**Background**

A polar research institute maps the underside of sea ice. Its instruments must look up from 20 to 30 m below the ice, on slow, level lanes. It needs an untethered twin-hull autonomous underwater vehicle that can hover, turn on the spot and come back to a hole in the ice.

**Goals**

- Survey at 0.3 m/s; reach 1 m/s for the way home.
- Run 24 hours at an average draw of 250 W, from a bus of 57.6 V nominal.
- Stay within 2 degrees of level in pitch and roll while holding depth on a lane.
- Dive to 150 m.
- Rise unaided if power or control fails, in water of 1.020 to 1.027 kg/l.

**Constraints**

- Size at most 2.2 m long, 1.2 m wide and 1.65 m high, moving parts included. Mass in air at most 250 kg.
- Two upward-looking instruments are supplied: a Doppler log (176 mm across, 258 mm tall, 12.4 kg, four M6 on a 70 mm square) and a multibeam sonar (64 x 172 x 112 mm, 3.5 kg, two M6 125 mm apart).
- It also carries a tracking transponder, strobe, radio beacon, acoustic modem, ranging transducer and conductivity probe. All eight weigh about 29 kg.
- One quick-release hook lifts it; the lifting point bears twice the vehicle's weight. The towing point takes 500 N straight ahead.
- Each propulsion mounting takes 100 N of thrust.
- It works in salt water and is kept on deck at -20 °C.
- Volume: two vehicles a year.
- Cost aim: 120,000 dollars a vehicle without the supplied instruments.
- The maker is a small marine machine shop. No single tool may cost more than 3,000 dollars, and two fitters must be able to open the vehicle with hand tools.

**Design reasoning**

### What holds it level

A lane at 0.3 m/s gives almost no dynamic force. Trim planes of 0.1 m² at a lift coefficient of 0.8 give 0.5 x 1,027 x 0.3² x 0.1 x 0.8 = 3.7 N. So weight and buoyancy must hold the vehicle level, and propellers must steer it.

It must also rise unaided. I trim it about 2.8 kg light, so a vertical propeller pushes down with 2.8 x 9.81 = 27 N for the whole lane. That push lies 107 mm aft of the lifting eye, under which I place the centre of gravity. It pitches the vehicle with 27 x 0.107 = 2.9 N m.

| Choice | Taken | Rejected | Why |
|---|---|---|---|
| Hulls | One above the other, axes 930 apart | Side by side | Foam and weight would share each 340 hull, their centres about 144 apart. Righting falls to about 0.9 N m a degree, and 2.9 N m pitches it over 3 degrees |
| Depth control | Vertical thruster | Planes | 3.7 N against 27 N |
| Housings | Battery below, electronics above | Both below | End to end they take 1,045 + 521 = 1,566 mm; the lower hull is 1,565 long, and the plugs need more |
| Motors | Oil-filled, 0.3 bar over the sea | Dry | A dry motor's shaft seal holds back 15 bar at 150 m |
| Skins | Vacuum-formed ASA | Laminated glass fibre | Hand lay-up costs more labour on every set |

With all the foam above and the battery below, I estimate the centre of buoyancy 156 mm above the centre of gravity. At 215 kg that gives 215 x 9.81 x 0.156 = 329 N m per radian, or 5.7 N m a degree. The steady push then pitches it 0.5 degrees.

The 930 also leaves 590 between the hulls, where the 500 propellers turn.

### A frame that floods

Two 6061 struts, 100 x 25, stand 1,015 apart. Milled feet join them to a pair of 6 mm rails in each hull. HDPE ribs stand on the rails and carry instruments, foam and skins. The feet's pockets are vented and drained, because trapped air would upset the trim.

Towing at 500 N bends a strut by at most 500 x 650 / 4 = 81 N m, about 4 MPa where it is slotted for the tow loop. The tow loop is 10 mm cold-drawn 316 rod on a radius of 86. Even with its legs free to spread, its crown sees 250 x 86 = 21.5 N m, or 219 MPa, against a yield of 450.

The lifting eye is 16 mm duplex rod, 2205, with a welded cross bar. Twice 250 kg is 4,905 N. Taken as a closed ring of radius 66, the crown sees 0.318 x 4,905 x 66 / 402 = 256 MPa. Duplex yields at 450 even when soft, so the weld can't weaken it. Cold-drawn 316 of 14 mm would see 383, and yields at about 205 where a weld has softened it. The lowest 200 of each leg is turned to 14, which saves weight high up, and ends in M14. A guide under the skin holds both legs, so a sideways 500 N at the crown gives 500 x 187 / (2 x 402) = 116 MPa in plain rod and spares the threads.

### Two dry housings

At 150 m the pressure is 1.5 MPa. Aluminium is ample: 6061 yields at 276 MPa, and the thinner wall, taken as endless, buckles at 2 x 69,000 / 0.89 x (11 / 215)³ = 21 MPa. The battery cap's flat crown sees 1.24 x 1.5 x (97 / 22)² = 36 MPa, at most trebled at its ports. The tubes:

- **Electronics:** 204 bore, 226 over its waist, 300 long; 16 MPa at the bore. The waist takes weight off the upper hull.
- **Battery:** 240 bore, 280 outside, 800 long; 11 MPa. It keeps its full wall, since weight is wanted there.

Each cap seals with two radial O-rings. The HDPE saddles shrink on the caps in the cold: 0.00016 x 40 K x 256 = 1.6 mm across the larger bore, so they have 2 mm of play.

Sixty-four bought packs of 98 Wh hold 6.27 kWh. Four in series give 57.6 V. Three thrusters at 400 W and the converter's 120 W draw 1,320 / 48 = 27.5 A from an empty battery, through two banks fused at 20 A each.

### Three identical drives

Two thrusters push fore and aft, 550 apart; opposed at 50 N they turn the vehicle with 27.5 N m. The port propeller is left-handed, so their torques cancel. The third is vertical. All three share one body, 88 across.

| Need | Provided |
|---|---|
| About 4.5 N m for 100 N from a 500 propeller (estimate, to be tested) | Direct-drive motor, 4 N m rated, 8 peak: 100 N in bursts only |
| Torque without gears | 42 rotor, 90 stack: about 16 kPa of gap shear at 4 N m |
| 100 N of thrust both ways | Two 6001 bearings; each may take about a quarter of its static rating of 2.36 kN as thrust, 0.59 kN |
| 8 N m into the hub | 4 mm cross pin: 8,000 / 10 = 800 N, 64 MPa in shear |
| 100 N at the aft arm | 12 x 75 root: 100 x 253 / 11,250 = 2.2 MPa, against about 100 beside the weld |

The front bearing slides, so it takes no thrust. A spring and rolling diaphragm follow the oil's volume. There are no holding brakes.

### Making two a year

Both hulls share one outline, and it is a body of revolution. One form therefore shapes all four hull skins, and a second shapes both tail halves. The router then cuts each skin's own openings. This keeps tooling small.

| Pieces | Material | Process, and what it asks of the shape |
|---|---|---|
| Hull skins, tail | ASA, 3 mm | Vacuum formed, routed; split on the middle plane |
| Strut fairing | ASA | Laser cut, bent hot; curved one way only |
| Rails | 6061 | Laser cut; flat |
| Struts | 6061 | Sawn from bevelled strip, drilled; the front one slotted |
| Feet, arm roots | 6061 | Milled in two set-ups; the feet's side holes drilled after |
| Ribs, cradles, saddles | HDPE | Milled from plate; open pockets |
| Floats | Closed-cell foam, 0.15 kg/l | Most milled from slabs up to 112 thick; tail and prow turned |
| Housings, thruster bodies | 6061 | Turned, anodised; seats round |
| Shafts | 316 | Turned, ground |
| Diaphragm | NBR | Pressed in a two-part mould |
| Compensator spring | 304 | Coiled |

Motors, bearings, seals, propellers, packs, cards and connectors are bought. Zinc anodes sit on bare seats, and serrated washers bond the frame to them.

### Cables between the hulls

Cables run between the rails and through notches in ribs and feet. The power cable goes down the aft strut's port side in two clips, and the modem's runs inside the front fairing. At the housings every cable ends in a plug with a locking sleeve, so each can be unplugged alone.

A magnet switch and the computer's watchdog contact lie in series. Either one stops all three drives, and the vehicle floats up.

### Building and opening it

1. Build and fill the thrusters; close both housings on their racks.
2. Bolt struts, feet and rails; add the upper hull's vertical thruster, lifting eye, bulkheads, instruments and forward floats.
3. Fit the housings with their saddles, the upper one with its ring floats; then the lower hull's bulkheads and instruments, the arms, aft thrusters and cables.
4. Close the skins with bands and screws, then fit the tail and propellers.
5. Trim in water with 16 lead discs on two studs, reached with the skins on.

For service, the bands, a cable tie and a few screws free the skins. Two jacking threads push each housing cap off.

### Check against the brief

| Target | Verdict |
|---|---|
| 2.2 x 1.2 x 1.65 m | Met: 2.00 x 1.05 x 1.46 m, blades sweeping; that leaves the guards 75 mm a side |
| 250 kg | To be tested: estimate 215 kg |
| 0.3 and 1 m/s | To be tested. At a coefficient of 0.6 on the hulls' 0.18 m², 1 m/s needs about 56 N, and more with the guards on |
| Hover, turn, return to the hole | To be tested: 27.5 N m turns it on the spot, but in a cross current it must turn its bow to hold its place |
| 24 h at 250 W | To be tested cold: 6,272 / 250 = 25.1 h at rated capacity, under 5% to spare. Cells near 0 °C commonly lose more, so I expect a miss: a ninth tier of packs, in a longer housing, must be worked out |
| 57.6 V | Met: 4 x 14.4 V |
| 2 degrees | To be tested: estimate 0.5 in pitch. A centre of gravity 156 x tan 2° = 5 mm off the middle rolls it 2 degrees, and the trim studs can't correct that; the balance across is still to be worked out |
| 150 m | To be tested: housing stresses are low; foam and seals need a pressure test |
| Rises unaided | To be tested: of 2.8 kg, light water takes 1.5 and foam shrinkage 0.8, leaving 0.5 |
| Instruments | Met: log and sonar look up through the upper hull; the others have their own mounts |
| One hook; twice the weight | Hook met: the eye is 116 clear. Strength to be tested: the sum gives 256 MPa against 450, weld included. I have each eye pulled with 4,905 N before its first lift |
| Tow 500 N | Met: about 219 MPa in the loop, against 450 |
| Thrust 100 N | Met: bearings, shaft and arms are lightly loaded. The aft cradles' bolts stand only 26 apart, so thrust pulls on a pair of M5 with about 100 x 55 / 26 = 212 N, and even soft 316 holds 2 x 14.2 x 205 = 5.8 kN; the vertical cradle's screws see 100 x 55 / 108 = 51 N, 0.13 MPa on the HDPE round their threads |
| Salt water | To be tested: anodising and anodes protect the aluminium |
| -20 °C on deck | To be tested: saddle play covers shrinkage, and the drains need a freezing test |
| Opening by two fitters | To be tested: bands and screws need only hand tools, but the battery's tube and packs weigh 35 + 28 = 63 kg, so a lifting table must be provided |
| Two a year | Met in the choice of processes: the shaped tools are a few forms and one rubber mould |
| 120,000 dollars; 3,000 a tool | Not costed. Shared skin forms, stock tube, light foam and bought packs serve it; parts and tools must be quoted before release |

I accept these weak spots:

- Holding depth costs power all the time, because the vehicle is light.
- It has no sideways drive, and the aft propellers stand beyond the hulls.
- Removing trim discs adds up to 16 x 0.23 = 3.7 kg of lift, but the vertical thruster must then push harder.

Two more stay open:

- The 304 compensator springs stand in sea water, where they pit. They need inspection, and a better alloy such as C-276 before release.
- The packs take no charge below 0 °C, so they must be warmed first. The model has no heater; the institute must say whether it can charge indoors.

I don't accept the unguarded propellers: their blades can cut a handler, and the vertical one's reach 80 past the hulls' sides. All three need guards before release, so this need is missed, and the model doesn't have them. Still to be worked out are a hoop and its mounting, bars that keep hands out from ahead and astern, and the thrust that these cost. A knock of 100 N on a hoop of radius 265 brings 100 x 0.265 = 27 N m into the thruster's body. The aft pair would hang 864 behind the centre of gravity, so it must weigh next to nothing in water.

design.py (build123d, millimetres) builds the pieces and their assembly, and ends with product, the parts list, where each made piece names the folder of its shop programs. Part 1 of 5:

FILE: design.py
"""Twin-hull hovering survey vehicle, rigged to map sea ice from 20 to 30 m below it. x is forward, y to port."""
import math
from collections import namedtuple
from functools import cache

from build123d import *


# Hulls. In a hull's cross section u runs across, and v from the axis away from the struts.
HULL_R, SKIN, SEAM, GLUE_LINE = 170, 3, 1, 0.15
HULL_GAP = 930
NOSE_X, NOSE_TIP = 680, 1000
SKIN_AFT, BELL_X, BELL_RAMP, BELL_STEP = -565, -545, 8, 3.3
Z_LOW = HULL_R + BELL_STEP
Z_UP = Z_LOW + HULL_GAP
TAIL_TIP, TAIL_TIP_R, TAIL_BLEND_R = -1000, 22, 330
TAIL_SCREW_X, TAIL_SCREW_ROLLS = -555, (12, 87, 154)
INSERT_D, INSERT_L = 5.6, 4.7
UPPER_BANDS, LOWER_BAND, NOSE_BAND, BAND_W, BAND_T, SLEEVE_T, BAND_BARE = (-492, -65), -313, 757, 13, 0.7, 1.1, 70
VENT_D, SKIN_VENTS, TAIL_DRAIN = 4, {"upper": [(452, 23)], "lower": [(35, 25), (67, 124)]}, (-975, 124, 28)  # on the starboard side: x, roll
SEAM_TIE_X, SEAM_TIE_Y, BELL_VENT_ROLL = 892, 8, 91
SKIN_SCREW_ROLL = 165
OPENING_R, PAST_SEAM = 5, 14

# Struts, feet and rails
AFT_STRUT_X, FRONT_STRUT_X = -410, 605
CHORD, STRUT_T, CREASE, TRAIL_T = 100, 25, -5, 8
FOOT_L, FOOT_W, FOOT_H, FOOT_V, FOOT_SOCKET = 160, 110, 36, -120, 16
FOOT_BOLT_X, FOOT_BOLT_V, STRUT_BOLTS = 62, -136, (-4, 32)
FOOT_NOTCH_L, FOOT_NOTCH_W, FOOT_POCKET, FOOT_POCKET_Y, FOOT_FLOOR = 22, 44, (96, 28), 33, 4
FOOT_DRAIN_D, FOOT_GROOVE_L, FOOT_GROOVE_W, FOOT_GROOVE_DEPTH = 6, 16, 8, 3  # each pocket floods and drains, either way up and under the log's stand
STRUT_END = -FOOT_V + FOOT_H - FOOT_SOCKET
STRUT_L = HULL_GAP - 2 * STRUT_END
RAIL_T, RAIL_OUT, RAIL_LOW, RAIL_DEEP, RAIL_RAMP = 6, -152, -109, -83, 50
RAIL_U = FOOT_W / 2 + RAIL_T
RIB_SCREWS_V = (-123, -141)
SADDLE_INSERT_D, SADDLE_INSERT_L, SADDLE_INSERT_PILOT = 10, 14, 8.5  # the housings come out for service, so their saddles have steel threads
ROD_U, ROD_V = 137, -33

# Ribs: aft faces along the hulls
BULKHEAD_T, SADDLE_T, SADDLE_R, RIB_TOP, RELIEF_D = 15, 20, 164.5, 124, 9
RIB_NOTCH_W, RIB_NOTCH_V = 52, -122
TONGUE_RELIEF_D = 7  # it lies in the tongue, so that the whole shoulder bears on the rail
SADDLE_PLAY, HEAD_POCKET_W, CLOCK_POCKET_W, HEAD_POCKET_DEPTH = 2, 12, 9.2, 6  # at -20 C a saddle's bore has shrunk by up to 1.6 on its cap
THRUSTER_BULKHEAD_X, MAST_BULKHEAD_X, SONAR_BULKHEAD_X, NOSE_BULKHEAD_X = 45, 378, 505, 700
TAIL_BULKHEAD_X, BAND_BULKHEAD_X = -540, -321
LUG, LUG_D, LUG_HOLE_D, LUG_BLEND = (8, 156), 40, 10, 12  # on top of the sonar bulkhead
HIGH_DUCT, LOW_DUCT, BILGE_DUCT, DUCT_D = (-38, 122), (-75, 62), (108, 88), 32

# Pressure housings; in their frames z = 0 is the tube's connector end, and the tube lies below it
# Radii of the tube, its bore, its seal bore, the cap's hollow and dome, the cap's screws, the rack's screws and discs; the first cap screw's angle; the dome's pole
Housing = namedtuple("Housing", "r bore_r seal_r hollow_r dome_r screw_r rack_r disc_r first_screw pole_face pole_floor")
UPPER_CAN = Housing(119, 102, 102.5, 92, 106, 113, 96, 101, 30, 121, 102)
LOWER_CAN = Housing(140, 120, 120.5, 110, 127, 133, 114, 119, 0, 145, 118)
ELECTRONICS_X, ELECTRONICS_L, BATTERY_X, BATTERY_L, BATTERY_V = -270, 300, -107, 800, 23  # the battery lies as low as the skins let it
SEAL_BORE_L, FLANGE_T, NECK_L, HOLLOW_Z, SPIGOT_L = 22, 12, 10, 26, 18.5
WAIST_R, WAIST_START, WAIST_RAMP = 113, 26, 18
PORT_FACE, PORT_FLOOR, PORT_R, PURGE_AT, CAP_ANODE_AT = 100, 78, 49, (0, 25), (0, -22)
CORD, GLAND_DEPTH, GLAND_W, GLAND_ZS, LEAD_IN = 3.5, 2.75, 4.8, (-3.5, -10.7), (1.2, 3.3)
RACK_SCREW_ANGLES, RACK_DOWEL_ANGLES = range(45, 360, 90), (70, 250)
DOWEL_D, DOWEL_L, DOWEL_TIGHT, DOWEL_FREE = 3, 8, 2.98, 3.03
DOWEL_SLOT_L, DIAMOND_D, DIAMOND_LAND, DIAMOND_FLANK = 4, 2.94, 0.6, 30  # one pin of a pair locates; the other, in a slot or relieved to a diamond, only clocks
PORT_THREAD, SLEEVE_THREAD, POWER_SLEEVE_THREAD = 11.11, 15.88, 19.05  # 7/16-20, 5/8-18 and 3/4-16 UNF
Connector = namedtuple("Connector", "stud sleeve flats plug_d")
MICRO, POWER = Connector(PORT_THREAD, SLEEVE_THREAD, 17, 21), Connector(SLEEVE_THREAD, POWER_SLEEVE_THREAD, 22, 27)
STUD_L, PORT_TAP_L, SOCKET_L, PLUG_L, DUMMY_L = 12.7, 16, 26, 39, 22
ELECTRONICS_PORTS = {"ethernet": 15, "stop": 45, "sonar": 75, "vertical": 105, "antenna": 135, "log": 165,
                     "modem": 195, "power": 225, "probe": 255, "ranging": 285, "port": 315, "starboard": 345}
BATTERY_PORTS = {"power": 270, "main switch": 145, "charge": 110}
PACK, PACK_PLAY, TIERS = (78, 42, 86), 0.5, 8  # eight 18650 cells stand 4 x 2 in its case, under their electronics
DISC_T, NEST_DEPTH, PAD_T, RACK_ROD, WIRE_NOTCH_W = 3, 3, 1, (68, 73), 62
PACK_PITCH = (PACK[0] + PACK_PLAY, PACK[1] + PACK_PLAY)
MONITOR, MONITOR_HOLES, MONITOR_Y, LEAK_PROBE, LEAK_PROBE_IN = (50, 32, 14), (58, 24), 76, (20, 10, 2.5), 6
DEPTH_LIMIT = 150  # metres, for housings, foam and depth gauge alike
BUS_VOLTS, EMPTY_VOLTS, CRUISE_WATTS, THRUSTER_WATTS, CONVERTER_WATTS = 57.6, 48, 250, 400, 120  # a thruster draws its watts at peak torque and speed
BATTERY_BOARD_SIZE, POWER_BOARD_SIZE, BOARD_T, BOARD_HOLE_IN = (150, 110), (120, 84), 1.6, 6
STANDOFF_L, POLE_PITCH, POWER_POLE_PITCH, POWER_PIN_L, MOUTH_H = 10, 5.08, 10.9, 17, 4
CHASSIS_W, CHASSIS_T, CHASSIS_V, CHASSIS_LIP, CHASSIS_BEND_R, CHASSIS_SCREW = 170, 4, -20, 32, 4, (60, 23)
PILOT_IN, PILOT_PLAY, PILOT_LAND, PILOT_TAPER, PILOT_BORE_R = 2, 0.15, 7, (8, 14), 82  # the chassis' far end slides in the dome's spigot
PILOT_VENT_D, PILOT_VENT_R = 25, 52
CHASSIS_L = ELECTRONICS_L - 2 * SPIGOT_L - DISC_T + PILOT_IN
CARD, CARD_PITCH, STACK_Y = (90.17, 95.89), 16.6, 75  # PC/104
CARD_HOLES = [(CARD[0] / 2 - x, CARD[1] / 2 - y) for x, y in ((5.08, 5.08), (85.09, 5.08), (8.89, 90.81), (82.55, 90.81))]  # PC/104, from the corner at its bus
MODULE, MODULE_HOLES, RADIO_AT, BRAKE_AT = (30, 58, 13), 68, (67, 94), (-67, 94)
GYRO, GYRO_HOLES, GYRO_Y = (106, 110, 85), (118, 90), 190
DRIVE, DRIVE_FLANGE, DRIVE_HOLES, DRIVE_XS, DRIVE_Y, POWER_BOARD_Y = (46, 75, 22), 2.5, 64, (-56, 0, 56), 188, 68
BATTERY_TERMINALS = {**{f"tier {k + 1}": ((-1) ** (k + 1) * 65, 36 - 16 * (k // 2)) for k in range(TIERS)},
                     "power": (0, -31), "main switch": (44, -46), "charge": (-36, -45)}
POWER_TERMINALS = {"power": (28, -18), "drive 1": (-39, 32), "drive 2": (-15, 32), "drive 3": (9, 32), "brake": (39, 32),
                   "converter": (50, -8), "stop": (-37, -33), "watchdog": (-51, -8)}
BATTERY_FUSES, FUSE_PEG_D = {"bank 1": (-13, 12), "bank 2": (13, 12)}, 2.4  # a peg under each holder takes the push on its fuse
POWER_FUSES = {**{name: (x, 18) for name, (x, _) in POWER_TERMINALS.items() if name.startswith("drive")}, "brake": (43.2, 10), "converter": (43.2, -12)}

# Magnet switches: radius and angle on their ribs. The stop switch's key pulls out by a cord; the main switch's is screwed in
STOP_SWITCH, MAIN_SWITCH = (115, 90), (108, 52)
SWITCH_W, SWITCH_TOP, SWITCH_L, SWITCH_FLANGE, SWITCH_SCREW_X, SWITCH_KEY_Z = 24, 15, 50, (58, 14, 5), 22, 38
SWITCH_KEY_D, MAIN_KEY_THREAD, SWITCH_KEY_L, SWITCH_KEY_HEAD, MAIN_LEAD_Z = 8, 10, 16, (22, 10), 15

# Floats
FLOAT_R, SLAB, FLOAT_CORNER, FLOAT_HOLE = 166, 108, 11, 12
FLOAT_VENT_D = 6  # lets the air out of the housing's waist
SPINE_U, SPINE_V, RAIL_SLOT_W, RAIL_SLOT_V = 73, -118, 23, -68
NOSE_FLOAT_R, NOSE_FLOAT_T, TAIL_FLOAT_END, FLOAT_LAND = 156, 70, -945, 25
BAY_FLOAT_T, EYE_GAP, PROW_FLOAT_L, PROW_RODS = 64, 26, 165, [(-54, -30), (54, -30)]
NUT_POCKET_D, NUT_POCKET_DEPTH, THRUSTER_BAY, LOG_STEP_V = 25, 14, (53, 88), 30
HALF_FLOAT_T = (MAST_BULKHEAD_X - SLAB - THRUSTER_BULKHEAD_X - BULKHEAD_T) / 2
SONAR_FLOAT_T = SONAR_BULKHEAD_X - MAST_BULKHEAD_X - BULKHEAD_T
LOG_FLOAT_T = (NOSE_BULKHEAD_X - SONAR_BULKHEAD_X - BULKHEAD_T) / 2

# Thrusters; in their frame z runs from the propeller to the nose, and the cradle lies toward -y
PROP_X, PROP_Y, PROP_H, VERTICAL_X, VERTICAL_V = -767, 275, 495, -10, -268
BLADE_ANGLES, ELBOW_ANGLES = (24, 86, 19), (-20, 215, 90)
PROP_HUB_D, PROP_HUB_L, PROP_SEAT_D, PROP_PIN_Z = 30, 16, 10, 4
PROP_PIN_D, SHIM_T, LOCK_WASHER_T = 4, 1, 2
BLADE = [(9, 17, 9, 35), (25, 22, 8, 40), (50, 33, 7, 40), (85, 41, 6, 32), (135, 39, 4.5, 22),
         (190, 29, 3.2, 16), (230, 17, 2.2, 13), (250, 6, 1.2, 12)]  # radius, chord, thickness, pitch angle
BODY_R, CONE_Z, BODY_Z, CAP_Z, NOSE_Z, NOSE_FLAT = 44, 10, 65, 232, 282, 324.5
SUPPORT_R, SUPPORT_L, STATOR_R, STACK_Z, STACK_L, ROTOR_R, ROTOR_SEAT_D = 41.5, 20, 41, 102, 90, 21, 15
SHAFT_D, SHAFT_END, THRUST_Z, PILOT_R, OUTER_BEARING_Z, SEAL_Z, SEAL_FACE_Z = 12, -14, 61, 22, 14.8, 19.8, 26.4
SEAL_HEAD_L = 33.4  # EN 12756, 40 with its seat
FRONT_BEARING_Z = CAP_Z - SUPPORT_L
MOUTH_R, MOUTH_L, MOUTH_RAMP = 42.2, 9.5, 2  # the O-rings pass the tube's screw holes unsqueezed
CHAMBER_R, CHAMBER_Z, DIAPHRAGM_R, DIAPHRAGM_Z, SPRING_TOP, OIL_HOLE_R = 33, 236, 36.5, 278.2, 314, 22
OIL_ANGLE, FILL_Z, BLEED_Z, BLEED_R = 330, 259, 30, 28
PAD_ANODE_D, PAD_ANODE_T, PAD_ANODE_FLOOR, PAD_ANODE_Z = 24, 8, 3, 266
BUSH_D, BUSH_L, BUSH_FLANGE_D, LINER_T = 14, 5, 20, 1  # plastic parts the nose from stem, elbow and spring
NOSE_FLOOR, ELBOW_FOOT = SPRING_TOP + LINER_T, NOSE_FLAT + LINER_T
DIAPHRAGM_T, BEAD_T, BEAD_GAP, PLUNGER_T, SPRING_D, SPRING_WIRE, SPRING_FREE = 1, 2, 1.55, 10, 39, 3, 40
STEM_R, STEM_STOP_R, FOLD_W, FOLD_H, FOLD_PLAY = 9, 7, 5, 7, 0.2
SPRING_Z = DIAPHRAGM_Z + BEAD_T + PLUNGER_T
TUBE_SCREW_ZS, TUBE_SCREW_ANGLES, CONE_SCREW_ANGLES = (71, 226), (90, 210, 330), (30, 150, 270)
CONE_SCREW_R, CONE_SCREW_Z, NOSE_SCREW_R, NOSE_SCREW_Z, NOSE_SCREW_ANGLES = 32, 55, 40, 288, (45, 135, 225, 315)
DRAIN_D, DRAIN_Z, DRAIN_GROOVE = 4, 287, (8, 2)  # the sea runs out of the nose just above the folds, however the thruster lies
KEY_Z = 262  # the head of a screw keys the thruster into its cradle
TIP_Z, TIP_SCREW_Z, ELBOW_Z, ELBOW_REACH = -26, -19, 343, 26

# Cradles: seat radius, axis above the base, height, width, from, to, strap stations, screws (across, along)
Cradle = namedtuple("Cradle", "r axis height width start end straps screws")
STRAP_W, STRAP_T, STRAP_GROOVE, CRADLE_WEB = 12, 1, 1.5, 6
AFT_CRADLE = Cradle(BODY_R, 55, 21, 64, 69, 296, (159, 238), [(u, z) for u in (-16, 16) for z in (253, 279)])
VERTICAL_CRADLE = Cradle(BODY_R, THRUSTER_BULKHEAD_X - VERTICAL_X, 21, 64, 143, 283, (180, 245), [(u, z) for u in (-16, 16) for z in (160, 268)])
BEACON_X, BEACON_Y, BEACON_R, BEACON_V = 819, 8, 29, (-125, 172)
BEACON_CRADLE = Cradle(BEACON_R, BEACON_X - NOSE_BULKHEAD_X - BULKHEAD_T, 86, 50, -70, 20, (-55, 5), [(0, -37), (0, -13)])
RANGER_X, RANGER_H, RANGER_R, RANGER_PLUG_H = (-790, -570), 132, 50, 140
TAIL_PLATE_T, TAIL_PLATE_W, TAIL_PLATE_TIP, TAIL_PLATE_SCREWS = 20, 270, -755, (-105, -40, 40, 105)
RANGER_CRADLE = Cradle(RANGER_R, RANGER_H - TAIL_PLATE_T, 102, 112, -705, TAIL_BULKHEAD_X, (-655, -598), [(0, -682), (0, -570)])
RANGER_SIDE_HOLES = [(-666, 108), (-642, 108), (-618, 108), (-634, 52), (-620, 52)]  # on the starboard side: x, height

ARM_T, ARM_ROOT, ARM_SPAN, ARM_TIP_CHORD, ARM_SWEEP = 12, (-45, 30), 410, 55, 20
TENON, TENON_L = (-30, 15), 8
ARM_EDGE_R, ARM_TIE_HOLES = 5, [(-47, 72), (-52, 102), (-123, 350)]
ARM_H = PROP_H - AFT_CRADLE.axis - ARM_T / 2
ROOT_L, ROOT_H, ROOT_T, ROOT_GAP, ROOT_BOLTS = 156, 90, 22, 0.6, (128, 64)

# Front strut: fairing and tow loop, about the strut's middle; heights above the lower axis
FAIRING_LEAD, FAIRING_H, FAIRING_NOSE_R, FAIRING_NOSE_TURN = 91, (245, 755), 22, 70
FAIRING_LAND, FAIRING_SIDE_R, FAIRING_SIDE_TURN, FAIRING_FLAT = 4, 150, 34, 95
FAIRING_RIB_HS, FAIRING_RIB_T, FAIRING_RIB_END, FAIRING_CABLE_X, FAIRING_SCREW_FLAT = (328, 745), 20, -92, -61, 62
FAIRING_SCREW_TURN, FAIRING_STAGGER, FAIRING_SLOT_END, FAIRING_SLOT_W = 4, 3, 39, 13
LOOP_D, LOOP_R, LOOP_H, LOOP_X, LOOP_END, LOOP_PIN_X = 10, 86, 508, 89, 22, FAIRING_SLOT_END
LOOP_SOCKET_D, LOOP_SOCKET_DEPTH, LOOP_SLOT_L = LOOP_D + 0.3, CHORD / 2 - LOOP_END + 1, 12  # the upper leg lies in a slot, which takes the spread of the bent rod
CABLE_SADDLE_H, STRUT_SADDLE_T = 176, 15
CABLE_SADDLE_ROUNDS = [(-40, 14, 8), (-118, 0, 8), (-40, -14, 8)]
CAMERA, CAMERA_X, CAMERA_H, CAMERA_LEAN, CAMERA_PIVOTS = (70, 66, 30), -138, 222, 30, [(-102, 217), (-76, 211)]
CAMERA_FOOT, CAMERA_FOOT_T = (-100, -58, -15, 15), 4
CAMERA_SCREWS = [(-63, -9), (-63, 9)]

# Cable clips on the aft strut's port face: size and height
CLIPS, CLIP_X, CLIP_SCREW_X, CLIP_TAB = {"Upper clip": (22, 612), "Lower clip": (18, 280)}, 24, 3, 2.5

EYE_X, EYE_D, EYE_R, EYE_LEG, EYE_SPLAY, EYE_KNEE_R, EYE_KNEE_V, EYE_BAR_V = 97, 16, 66, 25, 24, 32, 170, 197
EYE_FOOT_V, EYE_THREAD, EYE_END_D, EYE_END_L, LIFT_BLOCK, LIFT_BOLT_X = -165, 65, 14, 200, (74, FOOT_W, 28), 18
LIFT_POST, LIFT_POST_BOLT_Y, EYE_GUIDE, EYE_GUIDE_V = (20, 50), 15, (72, 50, 20), 142  # the guide's screws pass the eye's bar
EYE_FLANK = (EYE_R * math.cos(math.radians(EYE_SPLAY)) - EYE_LEG - EYE_KNEE_R * (1 - math.cos(math.radians(EYE_SPLAY)))) / math.sin(math.radians(EYE_SPLAY))
EYE_BAR_L = 2 * (EYE_LEG + (EYE_BAR_V - EYE_KNEE_V - EYE_KNEE_R * math.tan(math.radians(EYE_SPLAY / 2))) * math.tan(math.radians(EYE_SPLAY)) - EYE_D / 2 / math.cos(math.radians(EYE_SPLAY)))

# Instruments
LOG_X, LOG_R, LOG_HEAD_R, LOG_BASE_V, LOG_HEAD_V, LOG_TOP_V, LOG_BOLTS = 610, 75, 88, -80, 95, 178, 70
LOG_STAND_L, STAND_SCREW_X, BLOCK_SCREW_X, LOG_DOWELS, LOG_DOWEL_L = 110, 46, 18, [(-45, 0), (45, 0)], 24
SONAR_U, SONAR_W, SONAR_V, SONAR_SCREWS, SONAR_PLUG_V = 42, 64, (-5, 167), ((42, 20), (42, 145)), 58
SHELF_L, SHELF_U, SHELF_V, SHELF_T, SHELF_SCREWS = 104, (-60, 60), 90, 15, (-45, -10, 45)
STROBE_X, STROBE_Y, STROBE_R, STROBE_LENS_V, STROBE_TOP_V, STROBE_STRAP_V = 317, -20, 35, 190, 218, 181
POST_W, POST_T, POST_TOP_V, POST_EYE_V, POST_EYE_D = 32, 10, 212, 199, 12
POST_HEEL_V, POST_SCREWS = 150, [(STROBE_Y, 104), (STROBE_Y, 140)]
ANTENNA_X, ANTENNA_Y, ANTENNA_TOP_V = 311, 38, 333
COAX_SLOT_W = 7
TRANSPONDER_X, TRANSPONDER_R, TRANSPONDER_H, TRANSPONDER_SADDLE_HS = -574, 50, (280, 633), (315, 512)
PROBE_BLOCK_X, PROBE_BLOCK_T, PROBE_BLOCK_H, PROBE_BOLTS = (-488, -277), 58, (176, 298), ((-392, 205), (-392, 265))
PROBE_X, PROBE_R, PROBE_H, PROBE_STRAPS, PROBE_EYE_SCREWS = (-545, -294), 22, 222, (-476, -312), [(-471, 283), (-294, 283)]
PROBE_Y = -STRUT_T / 2 - PROBE_BLOCK_T - PROBE_R
MODEM_X, MODEM_R, MODEM_H, MODEM_FLANGE_T, MODEM_SCREW_R, MODEM_GLAND = 780, 45, (182, 262), 10, 34, (15, 26)
MODEM_BLOCK_L, MODEM_BLOCK_H, MODEM_SPIGOT = 56, (108, 134), (20, 8)
ANODE_XS = {"upper": -140, "lower": -255}

# Trim: lead discs of 0.23 kg in water on two studs, reached through the lower nose's opening and at the open tail
TRIM_D, TRIM_T, BOW_DISCS, STERN_DISCS = 80, 4.5, 12, 4
TRIM_STUD_L, BOW_STUD_IN, STERN_TRIM_V, TRIM_WASHER_T, TRIM_NUT_H = {"Bow stud": 110, "Stern stud": 120}, 14, 120, 2.5, 11.4

BASE = (Align.CENTER, Align.CENTER, Align.MIN)
TOP = (Align.CENTER, Align.CENTER, Align.MAX)
PITCH = {3: 0.5, 4: 0.7, 5: 0.8, 6: 1, 8: 1.25, 10: 1.5, PORT_THREAD: 1.27, SLEEVE_THREAD: 1.41, POWER_SLEEVE_THREAD: 1.59}
PILOT = {3.5: 2.6, 4.8: 3.6}
Arc = namedtuple("Arc", "r z radius")
Bore = namedtuple("Bore", "at along d depth thread thread_depth pitch reamed", defaults=(0, 0, 0, False))


# ---------------------------------------------------------------- shared features

def sin(a):
    return math.sin(math.radians(a))


def cos(a):
    return math.cos(math.radians(a))


def polar(r, a, *z):
    return (r * cos(a), r * sin(a), *z)


def grid(w, h):
    return [(i * w / 2, j * h / 2) for i in (-1, 1) for j in (-1, 1)]


def tapped(at, along, size, depth, pitch=0, through=False):
    pitch = pitch or PITCH[size]
    return Bore(at, along, round(size - pitch + 0.04, 1), depth + (0 if through else 3 * pitch), size, depth, pitch)


def drill(bores):
    """Sinks the holes into the part that is being built."""
    cutters = [Solid.make_cylinder(b.d / 2, b.depth, Plane(b.at, z_dir=b.along)) for b in bores if b.depth > b.thread_depth]
    threads = [Solid.make_cylinder(b.thread / 2, b.thread_depth, Plane(b.at, z_dir=b.along)) for b in bores if b.thread]
    for cutter in threads + cutters:
        add(cutter, mode=Mode.SUBTRACT)


def turned(*corners):
    """Half section about z. A corner is (r, z), (r, z, chamfer), or an Arc that ends there."""
    with BuildSketch(Plane.XZ) as half:
        with BuildLine():
            for a, b in zip(corners, corners[1:] + corners[:1]):
                RadiusArc(a[:2], b[:2], b.radius) if isinstance(b, Arc) else Line(a[:2], b[:2])
        make_face()
        for c in corners:
            if len(c) == 3 and not isinstance(c, Arc):
                chamfer(half.vertices().sort_by_distance((c[0], c[1], 0))[0], c[2])
    return half.sketch


def rounded(corners, radius):
    with BuildSketch() as outline:
        area = sum(a[0] * b[1] - a[1] * b[0] for a, b in zip(corners, corners[1:] + corners[:1]))
        Polygon(*(corners if area > 0 else corners[::-1]), align=None)
        if radius:
            fillet(outline.vertices(), radius)
    return outline.sketch


def window(x0, x1, y0, y1, radius=0):
    return rounded([(x0, y0), (x1, y0), (x1, y1), (x0, y1)], radius)


def disc(x, y, d):
    with BuildSketch() as outline:
        with Locations((x, y)):
            Circle(d / 2)
    return outline.sketch


def wrapped(rounds, grow=0):
    """What a strap encloses that is drawn round the circles (x, y, r), given counter-clockwise."""
    rounds = [(Vector(x, y), r + grow) for x, y, r in rounds]
    normals = [math.degrees(math.atan2((b - a).Y, (b - a).X) - math.acos((p - q) / (b - a).length))
               for (a, p), (b, q) in zip(rounds, rounds[1:] + rounds[:1])]
    with BuildSketch() as outline:
        with BuildLine():
            for k, (centre, r) in enumerate(rounds):
                following, next_r = rounds[(k + 1) % len(rounds)]
                if r:
                    CenterArc(centre, r, normals[k - 1], (normals[k] - normals[k - 1]) % 360)
                Line(centre + polar(r, normals[k]), following + polar(next_r, normals[k]))
        make_face()
    return outline.sketch


# ---------------------------------------------------------------- skins

def hull_line(inset):
    """The hull's outline from the belled rim to the nose."""
    r, bell = HULL_R - inset, BELL_X + (SKIN - inset) * math.tan(math.atan(BELL_STEP / BELL_RAMP) / 2)
    with BuildLine() as line:
        Polyline((SKIN_AFT, r + BELL_STEP), (bell, r + BELL_STEP), (bell + BELL_RAMP, r), (NOSE_X, r))
        EllipticalCenterArc((NOSE_X, 0), NOSE_TIP - NOSE_X - inset, r, start_angle=0, arc_size=90)
    return line.line


def tail_line(inset):
    """The tail cone's outline from its lap to the tip."""
    blend, tip = Vector(SKIN_AFT, HULL_R - TAIL_BLEND_R), Vector(TAIL_TIP + TAIL_TIP_R, 0)
    slope = math.degrees(math.asin((TAIL_BLEND_R - TAIL_TIP_R) / (blend - tip).length) - math.atan2(-blend.Y, blend.X - tip.X))
    with BuildLine() as line:
        Line((BELL_X - 1, HULL_R - inset), (SKIN_AFT, HULL_R - inset))
        shoulder = CenterArc(blend, TAIL_BLEND_R - inset, 90, slope)
        point = CenterArc(tip, TAIL_TIP_R - inset, 90 + slope, 90 - slope)
        Line(shoulder @ 1, point @ 0)
    return line.line


def hull_radius(x):
    return HULL_R * math.sqrt(1 - (max(x - NOSE_X, 0) / (NOSE_TIP - NOSE_X)) ** 2)


def rolled(roll):
    """The plane through the hull's axis that faces this many degrees from the top toward starboard."""
    return Plane((0, 0, 0), x_dir=(1, 0, 0), z_dir=(0, -sin(roll), cos(roll)))


def half_shell(line, side, openings, bores, seam=SEAM):
    """One half of a fairing; side is -1 for starboard."""
    with BuildPart() as shell:
        with BuildSketch(Plane.XZ):
            with BuildLine():
                ends = [sorted((v.center() for v in line(t).vertices()), key=lambda p: p.X) for t in (0, SKIN)]
                add(line(0).edges() + line(SKIN).edges())
                Line(ends[0][0], ends[1][0])
                Line(ends[0][-1], ends[1][-1])
            make_face()
        revolve(axis=Axis((0, 0, 0), (-side, 0, 0)), revolution_arc=180)
        split(bisect_by=Plane((0, side * seam / 2, 0), z_dir=(0, side, 0)))
        for roll, outlines in openings.items():
            for outline in outlines:
                extrude(rolled(roll) * outline, 2 * HULL_R, dir=rolled(roll).z_dir, mode=Mode.SUBTRACT)
        drill(bores)
    return shell.part


def notch(x0, x1, y, radius=OPENING_R):
    """An opening that runs from the seam out to y."""
    return window(x0, x1, *sorted((y, -math.copysign(PAST_SEAM + radius, y))), radius)


def upper_openings(side):
    past = -side * PAST_SEAM
    top = [notch(-288, -88, side * 45), *(disc(EYE_X + k * EYE_LEG, 0, EYE_D + 5) for k in (-1, 1))]
    under = [notch(AFT_STRUT_X - 82, AFT_STRUT_X + 82, -side * 42), disc(VERTICAL_X, 0, 102),
             notch(FRONT_STRUT_X - 82, FRONT_STRUT_X + 56, -side * 24), disc(BEACON_X, -BEACON_Y, 50)]
    if side > 0:
        top += [notch(272, 364, 56, 20), rounded([(389, past), (389, 80), (640, 86), (750, 73), (850, 44), (884, 8), (884, past)], OPENING_R)]
        return {0: top, 180: under}
    top += [notch(-382, -358, -38), notch(272, 364, -64, 20),
            rounded([(500, past), (500, -55), (530, -84), (645, -86), (684, -66), (705, -35), (760, -24), (850, -26), (884, -8), (884, past)], OPENING_R)]
    return {0: top, 45: [window(148, 260, -51, 42, OPENING_R), rounded([(848, 5), (925, -25), (904, -76), (828, -47)], OPENING_R)], 180: under}


def lower_openings(side):
    past = -side * PAST_SEAM
    top = [notch(AFT_STRUT_X - 82, AFT_STRUT_X + 82, side * 58), notch(FRONT_STRUT_X - 88, FRONT_STRUT_X + 82, side * 58), disc(MODEM_X - 3, 0, 104),
           rounded([(866, past), (866, side * 20), (876, side * 44), (910, side * 58), (942, side * 48), (966, side * 12), (966, past)], OPENING_R)]
    if side > 0:
        return {0: top}
    return {0: top, 135: [rounded([(-285, 50), (-231, 58), (-190, 95), (-159, 109), (-124, 97), (-108, 52), (-115, -40), (-285, -40)], 20)]}


def tail_openings(side):
    return {0: [window(-690, -580, *sorted((side * 22, side * 46)), 11)]}


def radial(x, roll, side, r):
    """A point on a hull and the way in from it."""
    return (x, side * r * sin(roll), r * cos(roll)), (0, -side * sin(roll), -cos(roll))


def skin_screws(hull, side):
    if hull == "upper":
        return [radial(x + BULKHEAD_T / 2, SKIN_SCREW_ROLL, side, HULL_R) for x in (THRUSTER_BULKHEAD_X, SONAR_BULKHEAD_X)]
    return [radial(TAIL_BULKHEAD_X + BULKHEAD_T / 2 + 1, SKIN_SCREW_ROLL, side, HULL_R)]


def tail_screws(side):
    return [radial(TAIL_SCREW_X, roll, side, HULL_R + BELL_STEP) for roll in TAIL_SCREW_ROLLS]


SEAM_TIE = Plane((SEAM_TIE_X, 0, hull_radius(SEAM_TIE_X)), x_dir=(0, 1, 0),
                 z_dir=((SEAM_TIE_X - NOSE_X) / (NOSE_TIP - NOSE_X) ** 2, 0, hull_radius(SEAM_TIE_X) / HULL_R ** 2))


def skin_bores(hull, side):
    vents = [Bore(*radial(x, roll, side, HULL_R), VENT_D, 5) for x, roll in SKIN_VENTS[hull] if side < 0]
    vents += [Bore(*radial(TAIL_SCREW_X, BELL_VENT_ROLL, side, HULL_R + BELL_STEP), VENT_D, 5)] * (hull == "lower" and side < 0)
    tie = [Bore(tuple(SEAM_TIE.origin + (0, side * SEAM_TIE_Y, 0)), tuple(-SEAM_TIE.z_dir), VENT_D, 5)] * (hull == "upper")
    return [Bore(*s, 5.5, 5) for s in skin_screws(hull, side)] + [Bore(*s, 4.5, 5) for s in tail_screws(side)] + vents + tie


def tail_bores(side):
    x, roll, r = TAIL_DRAIN
    return [Bore(*radial(TAIL_SCREW_X, a, side, HULL_R), INSERT_D, 5) for a in TAIL_SCREW_ROLLS] + [Bore(*radial(x, roll, side, r), VENT_D, 10)] * (side < 0)


def make_upper_skin_starboard():
    return half_shell(hull_line, -1, upper_openings(-1), skin_bores("upper", -1))


def make_upper_skin_port():
    return half_shell(hull_line, 1, upper_openings(1), skin_bores("upper", 1))


def make_lower_skin_starboard():
    return half_shell(hull_line, -1, lower_openings(-1), skin_bores("lower", -1))


def make_lower_skin_port():
    return half_shell(hull_line, 1, lower_openings(1), skin_bores("lower", 1))


def make_tail_starboard():
    return half_shell(tail_line, -1, tail_openings(-1), tail_bores(-1), GLUE_LINE)


def make_tail_port():
    return half_shell(tail_line, 1, tail_openings(1), tail_bores(1), GLUE_LINE)


# ---------------------------------------------------------------- struts, feet and rails

STRUT_SECTION = [(CHORD / 2, STRUT_T / 2), (CREASE, STRUT_T / 2), (-CHORD / 2, TRAIL_T / 2),
                 (-CHORD / 2, -TRAIL_T / 2), (CREASE, -STRUT_T / 2), (CHORD / 2, -STRUT_T / 2)]
STRUT_END_BORES = [tapped((x, 0, z), (0, 0, way), 10, 24) for x in STRUT_BOLTS for z, way in ((STRUT_END, 1), (STRUT_END + STRUT_L, -1))]
AFT_STRUT_BORES = (STRUT_END_BORES + [tapped((x - AFT_STRUT_X, -STRUT_T / 2, h), (0, 1, 0), 8, STRUT_T, through=True) for x, h in PROBE_BOLTS]
                   + [tapped((CLIP_SCREW_X, STRUT_T / 2, h), (0, -1, 0), 5, 10) for _, h in CLIPS.values()])
FRONT_STRUT_BORES = (STRUT_END_BORES + [Bore((CHORD / 2, 0, LOOP_H - LOOP_R), (-1, 0, 0), LOOP_SOCKET_D, LOOP_SOCKET_DEPTH)]
                     + [Bore((LOOP_PIN_X, -STRUT_T / 2, LOOP_H + k * LOOP_R), (0, 1, 0), 4, STRUT_T) for k in (-1, 1)])


def strut(bores):
    """z is the height above the lower hull's axis."""
    with BuildPart() as bar:
        with BuildSketch(Plane.XY.offset(STRUT_END)):
            Polygon(*STRUT_SECTION, align=None)
        extrude(amount=STRUT_L)
        drill(bores)
    return bar.part


def make_aft_strut():
    return strut(AFT_STRUT_BORES)


LOOP_SLOT_AT = (CHORD / 2, 0, LOOP_H + LOOP_R)


def loop_slot():
    with BuildSketch(Plane(LOOP_SLOT_AT, x_dir=(0, 0, 1), z_dir=(1, 0, 0))) as slot:
        SlotOverall(LOOP_SLOT_L, LOOP_SOCKET_D)
    return slot.sketch


def make_front_strut():
    with BuildPart() as bar:
        add(strut(FRONT_STRUT_BORES))
        extrude(loop_slot(), LOOP_SOCKET_DEPTH, dir=(-1, 0, 0), mode=Mode.SUBTRACT)
    return bar.part


FOOT_SIDE_BORES = [tapped((i * FOOT_BOLT_X, j * FOOT_W / 2, FOOT_V - FOOT_BOLT_V), (0, -j, 0), 10, 22) for i in (-1, 1) for j in (-1, 1)]
FOOT_COUNTERBORE = (17.5, 12)
FOOT_POCKET_YS = (-FOOT_POCKET_Y, FOOT_POCKET_Y)
FOOT_DRAINS = [Bore((0, y, FOOT_H - FOOT_FLOOR), (0, 0, 1), FOOT_DRAIN_D, FOOT_FLOOR) for y in FOOT_POCKET_YS]


def foot_socket():
    with BuildSketch() as socket:
        RectangleRounded(CHORD + 0.4, STRUT_T + 0.3, 4)
        with Locations(*[(CHORD / 2 - 2, k * (STRUT_T / 2 - 2)) for k in (-1, 1)]):
            Circle(RELIEF_D / 2)
    return socket.sketch


def foot_pocket(y):
    with BuildSketch() as pocket:
        with Locations((0, y)):
            RectangleRounded(*FOOT_POCKET, 9)
    return pocket.sketch


def foot_groove(y):
    """From a pocket's aft end out past the log's stand."""
    end, half = -FOOT_POCKET[0] / 2, FOOT_GROOVE_W / 2
    return window(end - FOOT_GROOVE_L, end + FOOT_GROOVE_W, y - half, y + half, half - 0.5)


def make_strut_foot():
    """z = 0 faces the hull's axis; the strut stands in the socket on top."""
    with BuildPart() as foot:
        with BuildSketch():
            Rectangle(FOOT_L, FOOT_W)
            with Locations((-FOOT_L / 2, 0), (FOOT_L / 2, 0)):
                RectangleRounded(2 * FOOT_NOTCH_L, FOOT_NOTCH_W, 10, mode=Mode.SUBTRACT)
        extrude(amount=FOOT_H)
        extrude(Plane.XY.offset(FOOT_H) * foot_socket(), -FOOT_SOCKET, mode=Mode.SUBTRACT)
        for y in FOOT_POCKET_YS:
            extrude(foot_pocket(y), FOOT_H - FOOT_FLOOR, mode=Mode.SUBTRACT)
            extrude(foot_groove(y), FOOT_GROOVE_DEPTH, mode=Mode.SUBTRACT)
        with Locations(*[Plane((x, 0, 0), z_dir=(0, 0, -1)) for x in STRUT_BOLTS]):
            CounterBoreHole(5.5, FOOT_COUNTERBORE[0] / 2, FOOT_COUNTERBORE[1])
        drill(FOOT_SIDE_BORES + FOOT_DRAINS)
    return foot.part


UPPER_SADDLE_XS = (ELECTRONICS_X - ELECTRONICS_L - FLANGE_T - SADDLE_T, ELECTRONICS_X + FLANGE_T)
LOWER_SADDLE_XS = (BATTERY_X - FLANGE_T - SADDLE_T, BATTERY_X + BATTERY_L + FLANGE_T)
UPPER_BULKHEAD_XS = (THRUSTER_BULKHEAD_X, MAST_BULKHEAD_X, SONAR_BULKHEAD_X, NOSE_BULKHEAD_X)
LOWER_BULKHEAD_XS = (TAIL_BULKHEAD_X, BAND_BULKHEAD_X)
FOOT_BOLTS = [(x + k * FOOT_BOLT_X, FOOT_BOLT_V) for x in (AFT_STRUT_X, FRONT_STRUT_X) for k in (-1, 1)]
LIFT_BOLTS = [(EYE_X + k * LIFT_BOLT_X, FOOT_BOLT_V) for k in (-1, 1)]
LOG_STAND_SCREW_V, MODEM_BLOCK_SCREW_V, ANODE_V = (FOOT_V + LOG_BASE_V) / 2, -sum(MODEM_BLOCK_H) / 2, -128
UPPER_SADDLE_SCREWS, LOWER_SADDLE_SCREWS = ([(x + SADDLE_T / 2, v) for x in xs for v in RIB_SCREWS_V] for xs in (UPPER_SADDLE_XS, LOWER_SADDLE_XS))
UPPER_RAIL_SCREWS = ([(x + BULKHEAD_T / 2, v) for x in UPPER_BULKHEAD_XS for v in RIB_SCREWS_V]
                     + [(LOG_X + k * STAND_SCREW_X, LOG_STAND_SCREW_V) for k in (-1, 1)])
LOWER_RAIL_SCREWS = ([(x + BULKHEAD_T / 2, v) for x in LOWER_BULKHEAD_XS for v in RIB_SCREWS_V]
                     + [(MODEM_X + k * BLOCK_SCREW_X, MODEM_BLOCK_SCREW_V) for k in (-1, 1)])


def rail(outline, bolts, screws, fittings):
    with BuildPart() as plate:
        with BuildSketch():
            add(rounded(outline, 3))
            with Locations(*bolts):
                Circle(5.5, mode=Mode.SUBTRACT)
            with Locations(*screws):
                Circle(3, mode=Mode.SUBTRACT)
            with Locations(*fittings):
                Circle(3.3, mode=Mode.SUBTRACT)
        extrude(amount=RAIL_T)
    return plate.part


def make_upper_rail():
    """Deep where it carries the lifting eye, low where the housing lies over it."""
    aft, fore, ramp = UPPER_SADDLE_XS[0], NOSE_BULKHEAD_X + BULKHEAD_T, ELECTRONICS_X + PORT_FLOOR
    return rail([(aft, RAIL_OUT), (fore, RAIL_OUT), (fore, RAIL_DEEP), (ramp + RAIL_RAMP, RAIL_DEEP), (ramp, RAIL_LOW), (aft, RAIL_LOW)],
                FOOT_BOLTS + LIFT_BOLTS, UPPER_RAIL_SCREWS, [(ANODE_XS["upper"], ANODE_V), *UPPER_SADDLE_SCREWS])


def make_lower_rail():
    aft, fore, ramp = TAIL_BULKHEAD_X - 3, MODEM_X + MODEM_BLOCK_L / 2, BATTERY_X - PORT_FLOOR
    return rail([(aft, RAIL_OUT), (NOSE_X + 40, RAIL_OUT), (fore, -MODEM_BLOCK_H[1]), (fore, RAIL_LOW), (ramp, RAIL_LOW), (ramp - RAIL_RAMP, RAIL_DEEP), (aft, RAIL_DEEP)],
                FOOT_BOLTS, LOWER_RAIL_SCREWS, [(ANODE_XS["lower"], ANODE_V), *LOWER_SADDLE_SCREWS])


# ---------------------------------------------------------------- ribs

ROD_PLACES = [(-ROD_U, ROD_V), (ROD_U, ROD_V)]
Rib = namedtuple("Rib", "r t rail_v top openings face_bores edge_bores lug pockets", defaults=(None, ()))


def rib_bores(t, skin_roll=None, shift=0, pilot=PILOT[4.8], depth=23):
    """Pilot holes in the tongue, and in the rim for the skins."""
    bores = [Bore((k * FOOT_W / 2, v, t / 2), (-k, 0, 0), pilot, depth) for k in (-1, 1) for v in RIB_SCREWS_V]
    if skin_roll:
        bores += [Bore((k * (HULL_R - SKIN) * sin(skin_roll), (HULL_R - SKIN) * cos(skin_roll), t / 2 + shift), (-k * sin(skin_roll), -cos(skin_roll), 0), PILOT[4.8], 15) for k in (-1, 1)]
    return bores


def through(t, d, places):
    return [Bore((*p, t), (0, 0, -1), d, t) for p in places]


def sunk(t, places):
    """Screw holes whose heads lie under the forward face."""
    return [Bore((*p, t), (0, 0, -1), 10, 5) for p in places] + through(t, 5.5, places)


def sunk_washers(t, places):
    return [Bore((*p, t), (0, 0, -1), 13, 8) for p in places] + through(t, 6.6, places)


def bulkhead(openings=(), face_bores=(), r=HULL_R - SKIN, top=None, skin_roll=None, shift=0):
    return Rib(r, BULKHEAD_T, RAIL_DEEP, top, openings, through(BULKHEAD_T, 6.6, ROD_PLACES) + list(face_bores), rib_bores(BULKHEAD_T, skin_roll, shift))


def switch_screws(place):
    return [tuple(Vector(polar(*place)) + polar(k * SWITCH_SCREW_X, place[1] - 90))[:2] for k in (-1, 1)]


def cap_screw_angles(can):
    return range(can.first_screw, 360, 60)


def saddle(can, v, top=None, face_bores=(), clocked_at=None):
    """Bears on a cap's flange. The screws' heads lie in pockets that run radially, so that cold can't draw it tight on them; one narrow pocket may clock the housing."""
    pockets = [(Vector(0, v) + polar(can.screw_r - 4, a), a, CLOCK_POCKET_W if a == clocked_at else HEAD_POCKET_W) for a in cap_screw_angles(can)]
    return Rib(SADDLE_R, SADDLE_T, RAIL_LOW, top, [(0, v, 2 * can.dome_r + SADDLE_PLAY)], through(SADDLE_T, 6.6, ROD_PLACES) + list(face_bores),
               rib_bores(SADDLE_T, pilot=SADDLE_INSERT_PILOT, depth=SADDLE_INSERT_L + 3), pockets=pockets)


SHELF_SCREW_PLACES = [(u, SHELF_V - SHELF_T / 2) for u in SHELF_SCREWS]
TAIL_SCREW_PLACES = [(u, -TAIL_PLATE_T / 2) for u in TAIL_PLATE_SCREWS] + [(0, -TAIL_PLATE_T - 42)]
BEACON_SCREW_PLACES = [(BEACON_Y + u, v) for u, v in BEACON_CRADLE.screws]
SADDLE = saddle(UPPER_CAN, 0, RIB_TOP, through(SADDLE_T, PILOT[3.5], switch_screws(STOP_SWITCH)), clocked_at=90)
BATTERY_SADDLE = saddle(LOWER_CAN, BATTERY_V)
THRUSTER_BULKHEAD = bulkhead([(*HIGH_DUCT, DUCT_D)], through(BULKHEAD_T, PILOT[4.8], [(u, z + VERTICAL_V) for u, z in VERTICAL_CRADLE.screws]), skin_roll=SKIN_SCREW_ROLL)
MAST_BULKHEAD = bulkhead([(*LOW_DUCT, DUCT_D), (SONAR_U, SONAR_PLUG_V, 24)], sunk(BULKHEAD_T, SHELF_SCREW_PLACES) + sunk_washers(BULKHEAD_T, POST_SCREWS))
SONAR_BULKHEAD = bulkhead([(*LOW_DUCT, DUCT_D), (*LUG, LUG_HOLE_D)], sunk_washers(BULKHEAD_T, SONAR_SCREWS), skin_roll=SKIN_SCREW_ROLL)._replace(lug=(*LUG, LUG_D))
NOSE_BULKHEAD = bulkhead((), through(BULKHEAD_T, 5.5, BEACON_SCREW_PLACES) + through(BULKHEAD_T, 6.6, PROW_RODS), SADDLE_R, RIB_TOP)
TAIL_BULKHEAD = bulkhead([(*BILGE_DUCT, 24)], sunk(BULKHEAD_T, TAIL_SCREW_PLACES) + through(BULKHEAD_T, 10.5, [(0, STERN_TRIM_V)]), skin_roll=180 - SKIN_SCREW_ROLL, shift=1)
BAND_BULKHEAD = bulkhead([(0, BATTERY_V - PORT_R - 10, DUCT_D)], through(BULKHEAD_T, PILOT[3.5], switch_screws(MAIN_SWITCH)))


def rib_outline(spec):
    """A disc whose tongue stands between the rails, with a notch for the cables."""
    with BuildSketch() as outline:
        Circle(spec.r)
        for k in (-1, 1):
            add(window(*sorted((k * FOOT_W / 2, k * HULL_R)), -HULL_R, spec.rail_v), mode=Mode.SUBTRACT)
            add(disc(k * FOOT_W / 2, spec.rail_v - TONGUE_RELIEF_D / 2, TONGUE_RELIEF_D), mode=Mode.SUBTRACT)
        add(window(-RIB_NOTCH_W / 2, RIB_NOTCH_W / 2, -2 * HULL_R, RIB_NOTCH_V, 8), mode=Mode.SUBTRACT)
        if spec.top:
            add(window(-HULL_R, HULL_R, spec.top, HULL_R), mode=Mode.SUBTRACT)
        if spec.lug:
            add(disc(*spec.lug))
            fillet(outline.vertices().filter_by(lambda v: abs(v.center().length - spec.r) < 0.01).sort_by_distance((*spec.lug[:2], 0))[:2], LUG_BLEND)
        for opening in spec.openings:
            add(disc(*opening), mode=Mode.SUBTRACT)
    return outline.sketch


def head_pocket(middle, angle, width):
    with BuildSketch() as slot:
        with Locations(middle):
            SlotCenterToCenter(10, width, rotation=angle)
    return slot.sketch

def rib(spec):
    with BuildPart() as plate:
        extrude(rib_outline(spec), spec.t)
        for pocket in spec.pockets:
            extrude(Plane.XY.offset(spec.t) * head_pocket(*pocket), -HEAD_POCKET_DEPTH, mode=Mode.SUBTRACT)
        drill(spec.face_bores + spec.edge_bores)
    return plate.part


def make_saddle():
    return rib(SADDLE)


def make_battery_saddle():
    return rib(BATTERY_SADDLE)


def make_thruster_bulkhead():
    return rib(THRUSTER_BULKHEAD)


def make_mast_bulkhead():
    return rib(MAST_BULKHEAD)


def make_sonar_bulkhead():
    return rib(SONAR_BULKHEAD)


def make_nose_bulkhead():
    return rib(NOSE_BULKHEAD)


def make_tail_bulkhead():
    return rib(TAIL_BULKHEAD)


def make_band_bulkhead():
    return rib(BAND_BULKHEAD)


# ---------------------------------------------------------------- floats, all in the upper hull

FAR = 200


def nut_pockets(places, z=0, way=1):
    return [Bore((*p, z), (0, 0, way), NUT_POCKET_D, NUT_POCKET_DEPTH) for p in places]


NUT_POCKETS = nut_pockets(ROD_PLACES)
BAY_POCKETS = nut_pockets(ROD_PLACES[1:]) + nut_pockets(ROD_PLACES[1:], BAY_FLOAT_T, -1)  # on both faces, as it is turned over for starboard


def slab(t, *cuts, r=FLOAT_R, spine=True, pockets=()):
    """A slice of foam across the hull, less the rails' way and the cuts. Without spine, the cuts make that way."""
    with BuildPart() as block:
        with BuildSketch():
            Circle(r)
            if spine:
                slot = SPINE_U - RAIL_SLOT_W
                add(rounded([(-SPINE_U, -FAR), (SPINE_U, -FAR), (SPINE_U, RAIL_SLOT_V), (slot, RAIL_SLOT_V), (slot, SPINE_V),
                             (-slot, SPINE_V), (-slot, RAIL_SLOT_V), (-SPINE_U, RAIL_SLOT_V)], FLOAT_CORNER), mode=Mode.SUBTRACT)
            for cut in cuts:
                add(cut, mode=Mode.SUBTRACT)
            with Locations(*ROD_PLACES):
                Circle(FLOAT_HOLE / 2, mode=Mode.SUBTRACT)
        extrude(amount=t)
        drill(pockets)
    return block.part


def rail_slots():
    """They leave a keel of foam between the rails."""
    return [window(*sorted((k * SPINE_U, k * (SPINE_U - RAIL_SLOT_W))), -FAR, RAIL_SLOT_V, FLOAT_CORNER) for k in (-1, 1)]


def ring_cuts(r=UPPER_CAN.r):
    return disc(0, 0, 2 * r + 1), window(-SPINE_U, SPINE_U, -FAR, 0)


RING_FLOAT_VENT = [Bore((0, FLOAT_R, SLAB / 2), (0, -1, 0), FLOAT_VENT_D, FLOAT_R - UPPER_CAN.r)]


@cache
def make_ring_float():
    return slab(SLAB, *ring_cuts(), spine=False, pockets=RING_FLOAT_VENT)


@cache
def make_lap_float():
    """Smaller, for the tail cone's inserts."""
    return slab(SLAB, *ring_cuts(), r=FLOAT_R - 1.5, spine=False)


@cache
def make_cheek_float():
    return slab(SLAB, *ring_cuts(UPPER_CAN.dome_r + 1), window(-FAR, 60, -FAR, FAR), spine=False)


@cache
def make_thruster_float():
    """It straddles the vertical thruster, with a way for the cables above it."""
    half, roof = THRUSTER_BAY
    cables = window(-half, HIGH_DUCT[0] + 20, 0, HIGH_DUCT[1] + DUCT_D / 2, FLOAT_CORNER)
    return slab(SLAB, window(-half, half, -FAR, roof, FLOAT_CORNER), window(-SPINE_U, SPINE_U, -FAR, RAIL_SLOT_V, FLOAT_CORNER), cables, spine=False, pockets=NUT_POCKETS)


@cache
def make_bay_float():
    return slab(BAY_FLOAT_T, window(-FAR, SPINE_U - FLOAT_CORNER, -FAR, FAR), window(0, SPINE_U, -FAR, RAIL_SLOT_V, FLOAT_CORNER), spine=False, pockets=BAY_POCKETS)


@cache
def make_half_float():
    """Beside the lifting eye, notched for the cables."""
    u, v = HIGH_DUCT
    return slab(HALF_FLOAT_T, window(-FAR, EYE_GAP, -FAR, FAR), window(0, DUCT_D / 2 - u, v - DUCT_D / 2, v + DUCT_D / 2, FLOAT_CORNER))


@cache
def make_window_float():
    return slab(HALF_FLOAT_T, *rail_slots(), window(-FAR, -16, 42, FAR, FLOAT_CORNER), spine=False)


@cache
def make_mast_float():
    return slab(SLAB, *rail_slots(), window(-64, 64, 36, FAR, FLOAT_CORNER), window(-95, 0, 36, LOW_DUCT[1] + DUCT_D / 2, FLOAT_CORNER), spine=False)


@cache
def make_sonar_float():
    sonar = window(SONAR_U - SONAR_W / 2 - 1, SONAR_U + SONAR_W / 2 + 1, SONAR_V[0] - FLOAT_CORNER, FAR, FLOAT_CORNER)
    return slab(SONAR_FLOAT_T, *rail_slots(), sonar, disc(*LOW_DUCT, DUCT_D), spine=False)


@cache
def make_log_float():
    return slab(LOG_FLOAT_T, window(-FAR, LOG_R + 2, -FAR, FAR), window(0, LOG_HEAD_R + 2, LOG_STEP_V, FAR, FLOAT_CORNER), spine=False)


BEACON_SLOT = (BEACON_Y - BEACON_R - 4, BEACON_Y + BEACON_R + 4)


@cache
def make_nose_float():
    return slab(NOSE_FLOAT_T, window(*BEACON_SLOT, BEACON_CRADLE.start - FLOAT_CORNER, BEACON_CRADLE.end + FLOAT_CORNER, FLOAT_CORNER), *(disc(*p, FLOAT_HOLE) for p in PROW_RODS), r=NOSE_FLOAT_R, spine=False)


DOME_ROOM_R, DOME_ROOM_Z = UPPER_CAN.dome_r + 1, NECK_L - SADDLE_T
POLE_Z = UPPER_CAN.pole_face - FLANGE_T - SADDLE_T
TAIL_FLOAT_L = UPPER_SADDLE_XS[0] - TAIL_FLOAT_END


def dome_room(length):
    """From the tip along the tie rod, and round the dome to the saddle."""
    shoulder = math.sqrt(DOME_ROOM_R ** 2 - (POLE_Z - 4 - DOME_ROOM_Z) ** 2)
    return [(4, length), (4, length - 50), (12.5, length - 50), (12.5, POLE_Z + 1), (shoulder, POLE_Z + 1), (shoulder, POLE_Z - 4),
            Arc(math.sqrt(DOME_ROOM_R ** 2 - DOME_ROOM_Z ** 2), 0, DOME_ROOM_R)]


@cache
def make_tail_float():
    """z runs aft from the saddle."""
    with BuildPart() as cone:
        revolve(turned((160, 0), (160, FLOAT_LAND), Arc(142, 86, -320), (33, TAIL_FLOAT_L), *dome_room(TAIL_FLOAT_L)), Axis.Z)
        drill(NUT_POCKETS)
    return cone.part


PROW_NECK, PROW_SLOT_L, PROW_CORNER = (126, 14), 76, (-10, -5)
PROW_BORES = [Bore((*p, z), (0, 0, way), FLOAT_HOLE, PROW_FLOAT_L / 2) for p in PROW_RODS for z, way in ((0, 1), (PROW_FLOAT_L, -1))]


def prow_corner():
    return window(-FAR, PROW_CORNER[0], PROW_CORNER[1], FAR, 10)


@cache
def make_prow_float():
    """z runs forward from the nose float. It is slotted for the beacon, and cut away behind the skin's opening."""
    with BuildPart() as prow:
        revolve(turned((0, 0), (PROW_NECK[0], 0), PROW_NECK, (152, PROW_NECK[1]), Arc(131, 85, -450), Arc(84, PROW_FLOAT_L, -270), (0, PROW_FLOAT_L)), Axis.Z)
        extrude(window(*BEACON_SLOT, -FAR, FAR), PROW_SLOT_L, mode=Mode.SUBTRACT)
        extrude(Plane.XY.offset(PROW_FLOAT_L) * prow_corner(), -SLAB, mode=Mode.SUBTRACT)
        drill(PROW_BORES)
    return prow.part


# ---------------------------------------------------------------- pressure housings

def tube_bores(can, length):
    return [tapped(polar(can.screw_r, a, z), (0, 0, way), 5, 11) for z, way in ((0, -1), (-length, 1)) for a in cap_screw_angles(can)]


def housing_tube(can, length, waisted=False):
    end = [(can.bore_r, -SEAL_BORE_L - 0.5), (can.seal_r, -SEAL_BORE_L), (can.seal_r, -LEAD_IN[1]), (can.seal_r + LEAD_IN[0], 0), (can.r, 0, 0.5)]
    if waisted:
        end += [(can.r, -WAIST_START), (WAIST_R, -WAIST_START - WAIST_RAMP)]
    with BuildPart() as tube:
        revolve(turned(*end, *[(c[0], -length - c[1], *c[2:]) for c in end[::-1]]), Axis.Z)
        drill(tube_bores(can, length))
    return tube.part


def make_electronics_tube():
    """Too short to buckle, so its wall is thinned: it rides high in the vehicle."""
    return housing_tube(UPPER_CAN, ELECTRONICS_L, waisted=True)


def make_battery_tube():
    """It keeps the stock tube's whole wall, whose weight lies low in the vehicle."""
    return housing_tube(LOWER_CAN, BATTERY_L)


def cap_screw_bores(can):
    return [Bore(polar(can.screw_r, a, FLANGE_T), (0, 0, -1), 5.5, FLANGE_T) for a in cap_screw_angles(can)]


def flange_bores(can):
    """Two of the cap's screws jack it off the tube in the threaded holes"""
    return cap_screw_bores(can) + [tapped(polar(can.screw_r, can.first_screw + a, FLANGE_T), (0, 0, -1), 5, FLANGE_T, through=True) for a in (30, 210)]


def rack_screws(can):
    return [polar(can.rack_r, a) for a in RACK_SCREW_ANGLES]


def rack_dowels(can):
    return [polar(can.rack_r, a) for a in RACK_DOWEL_ANGLES]
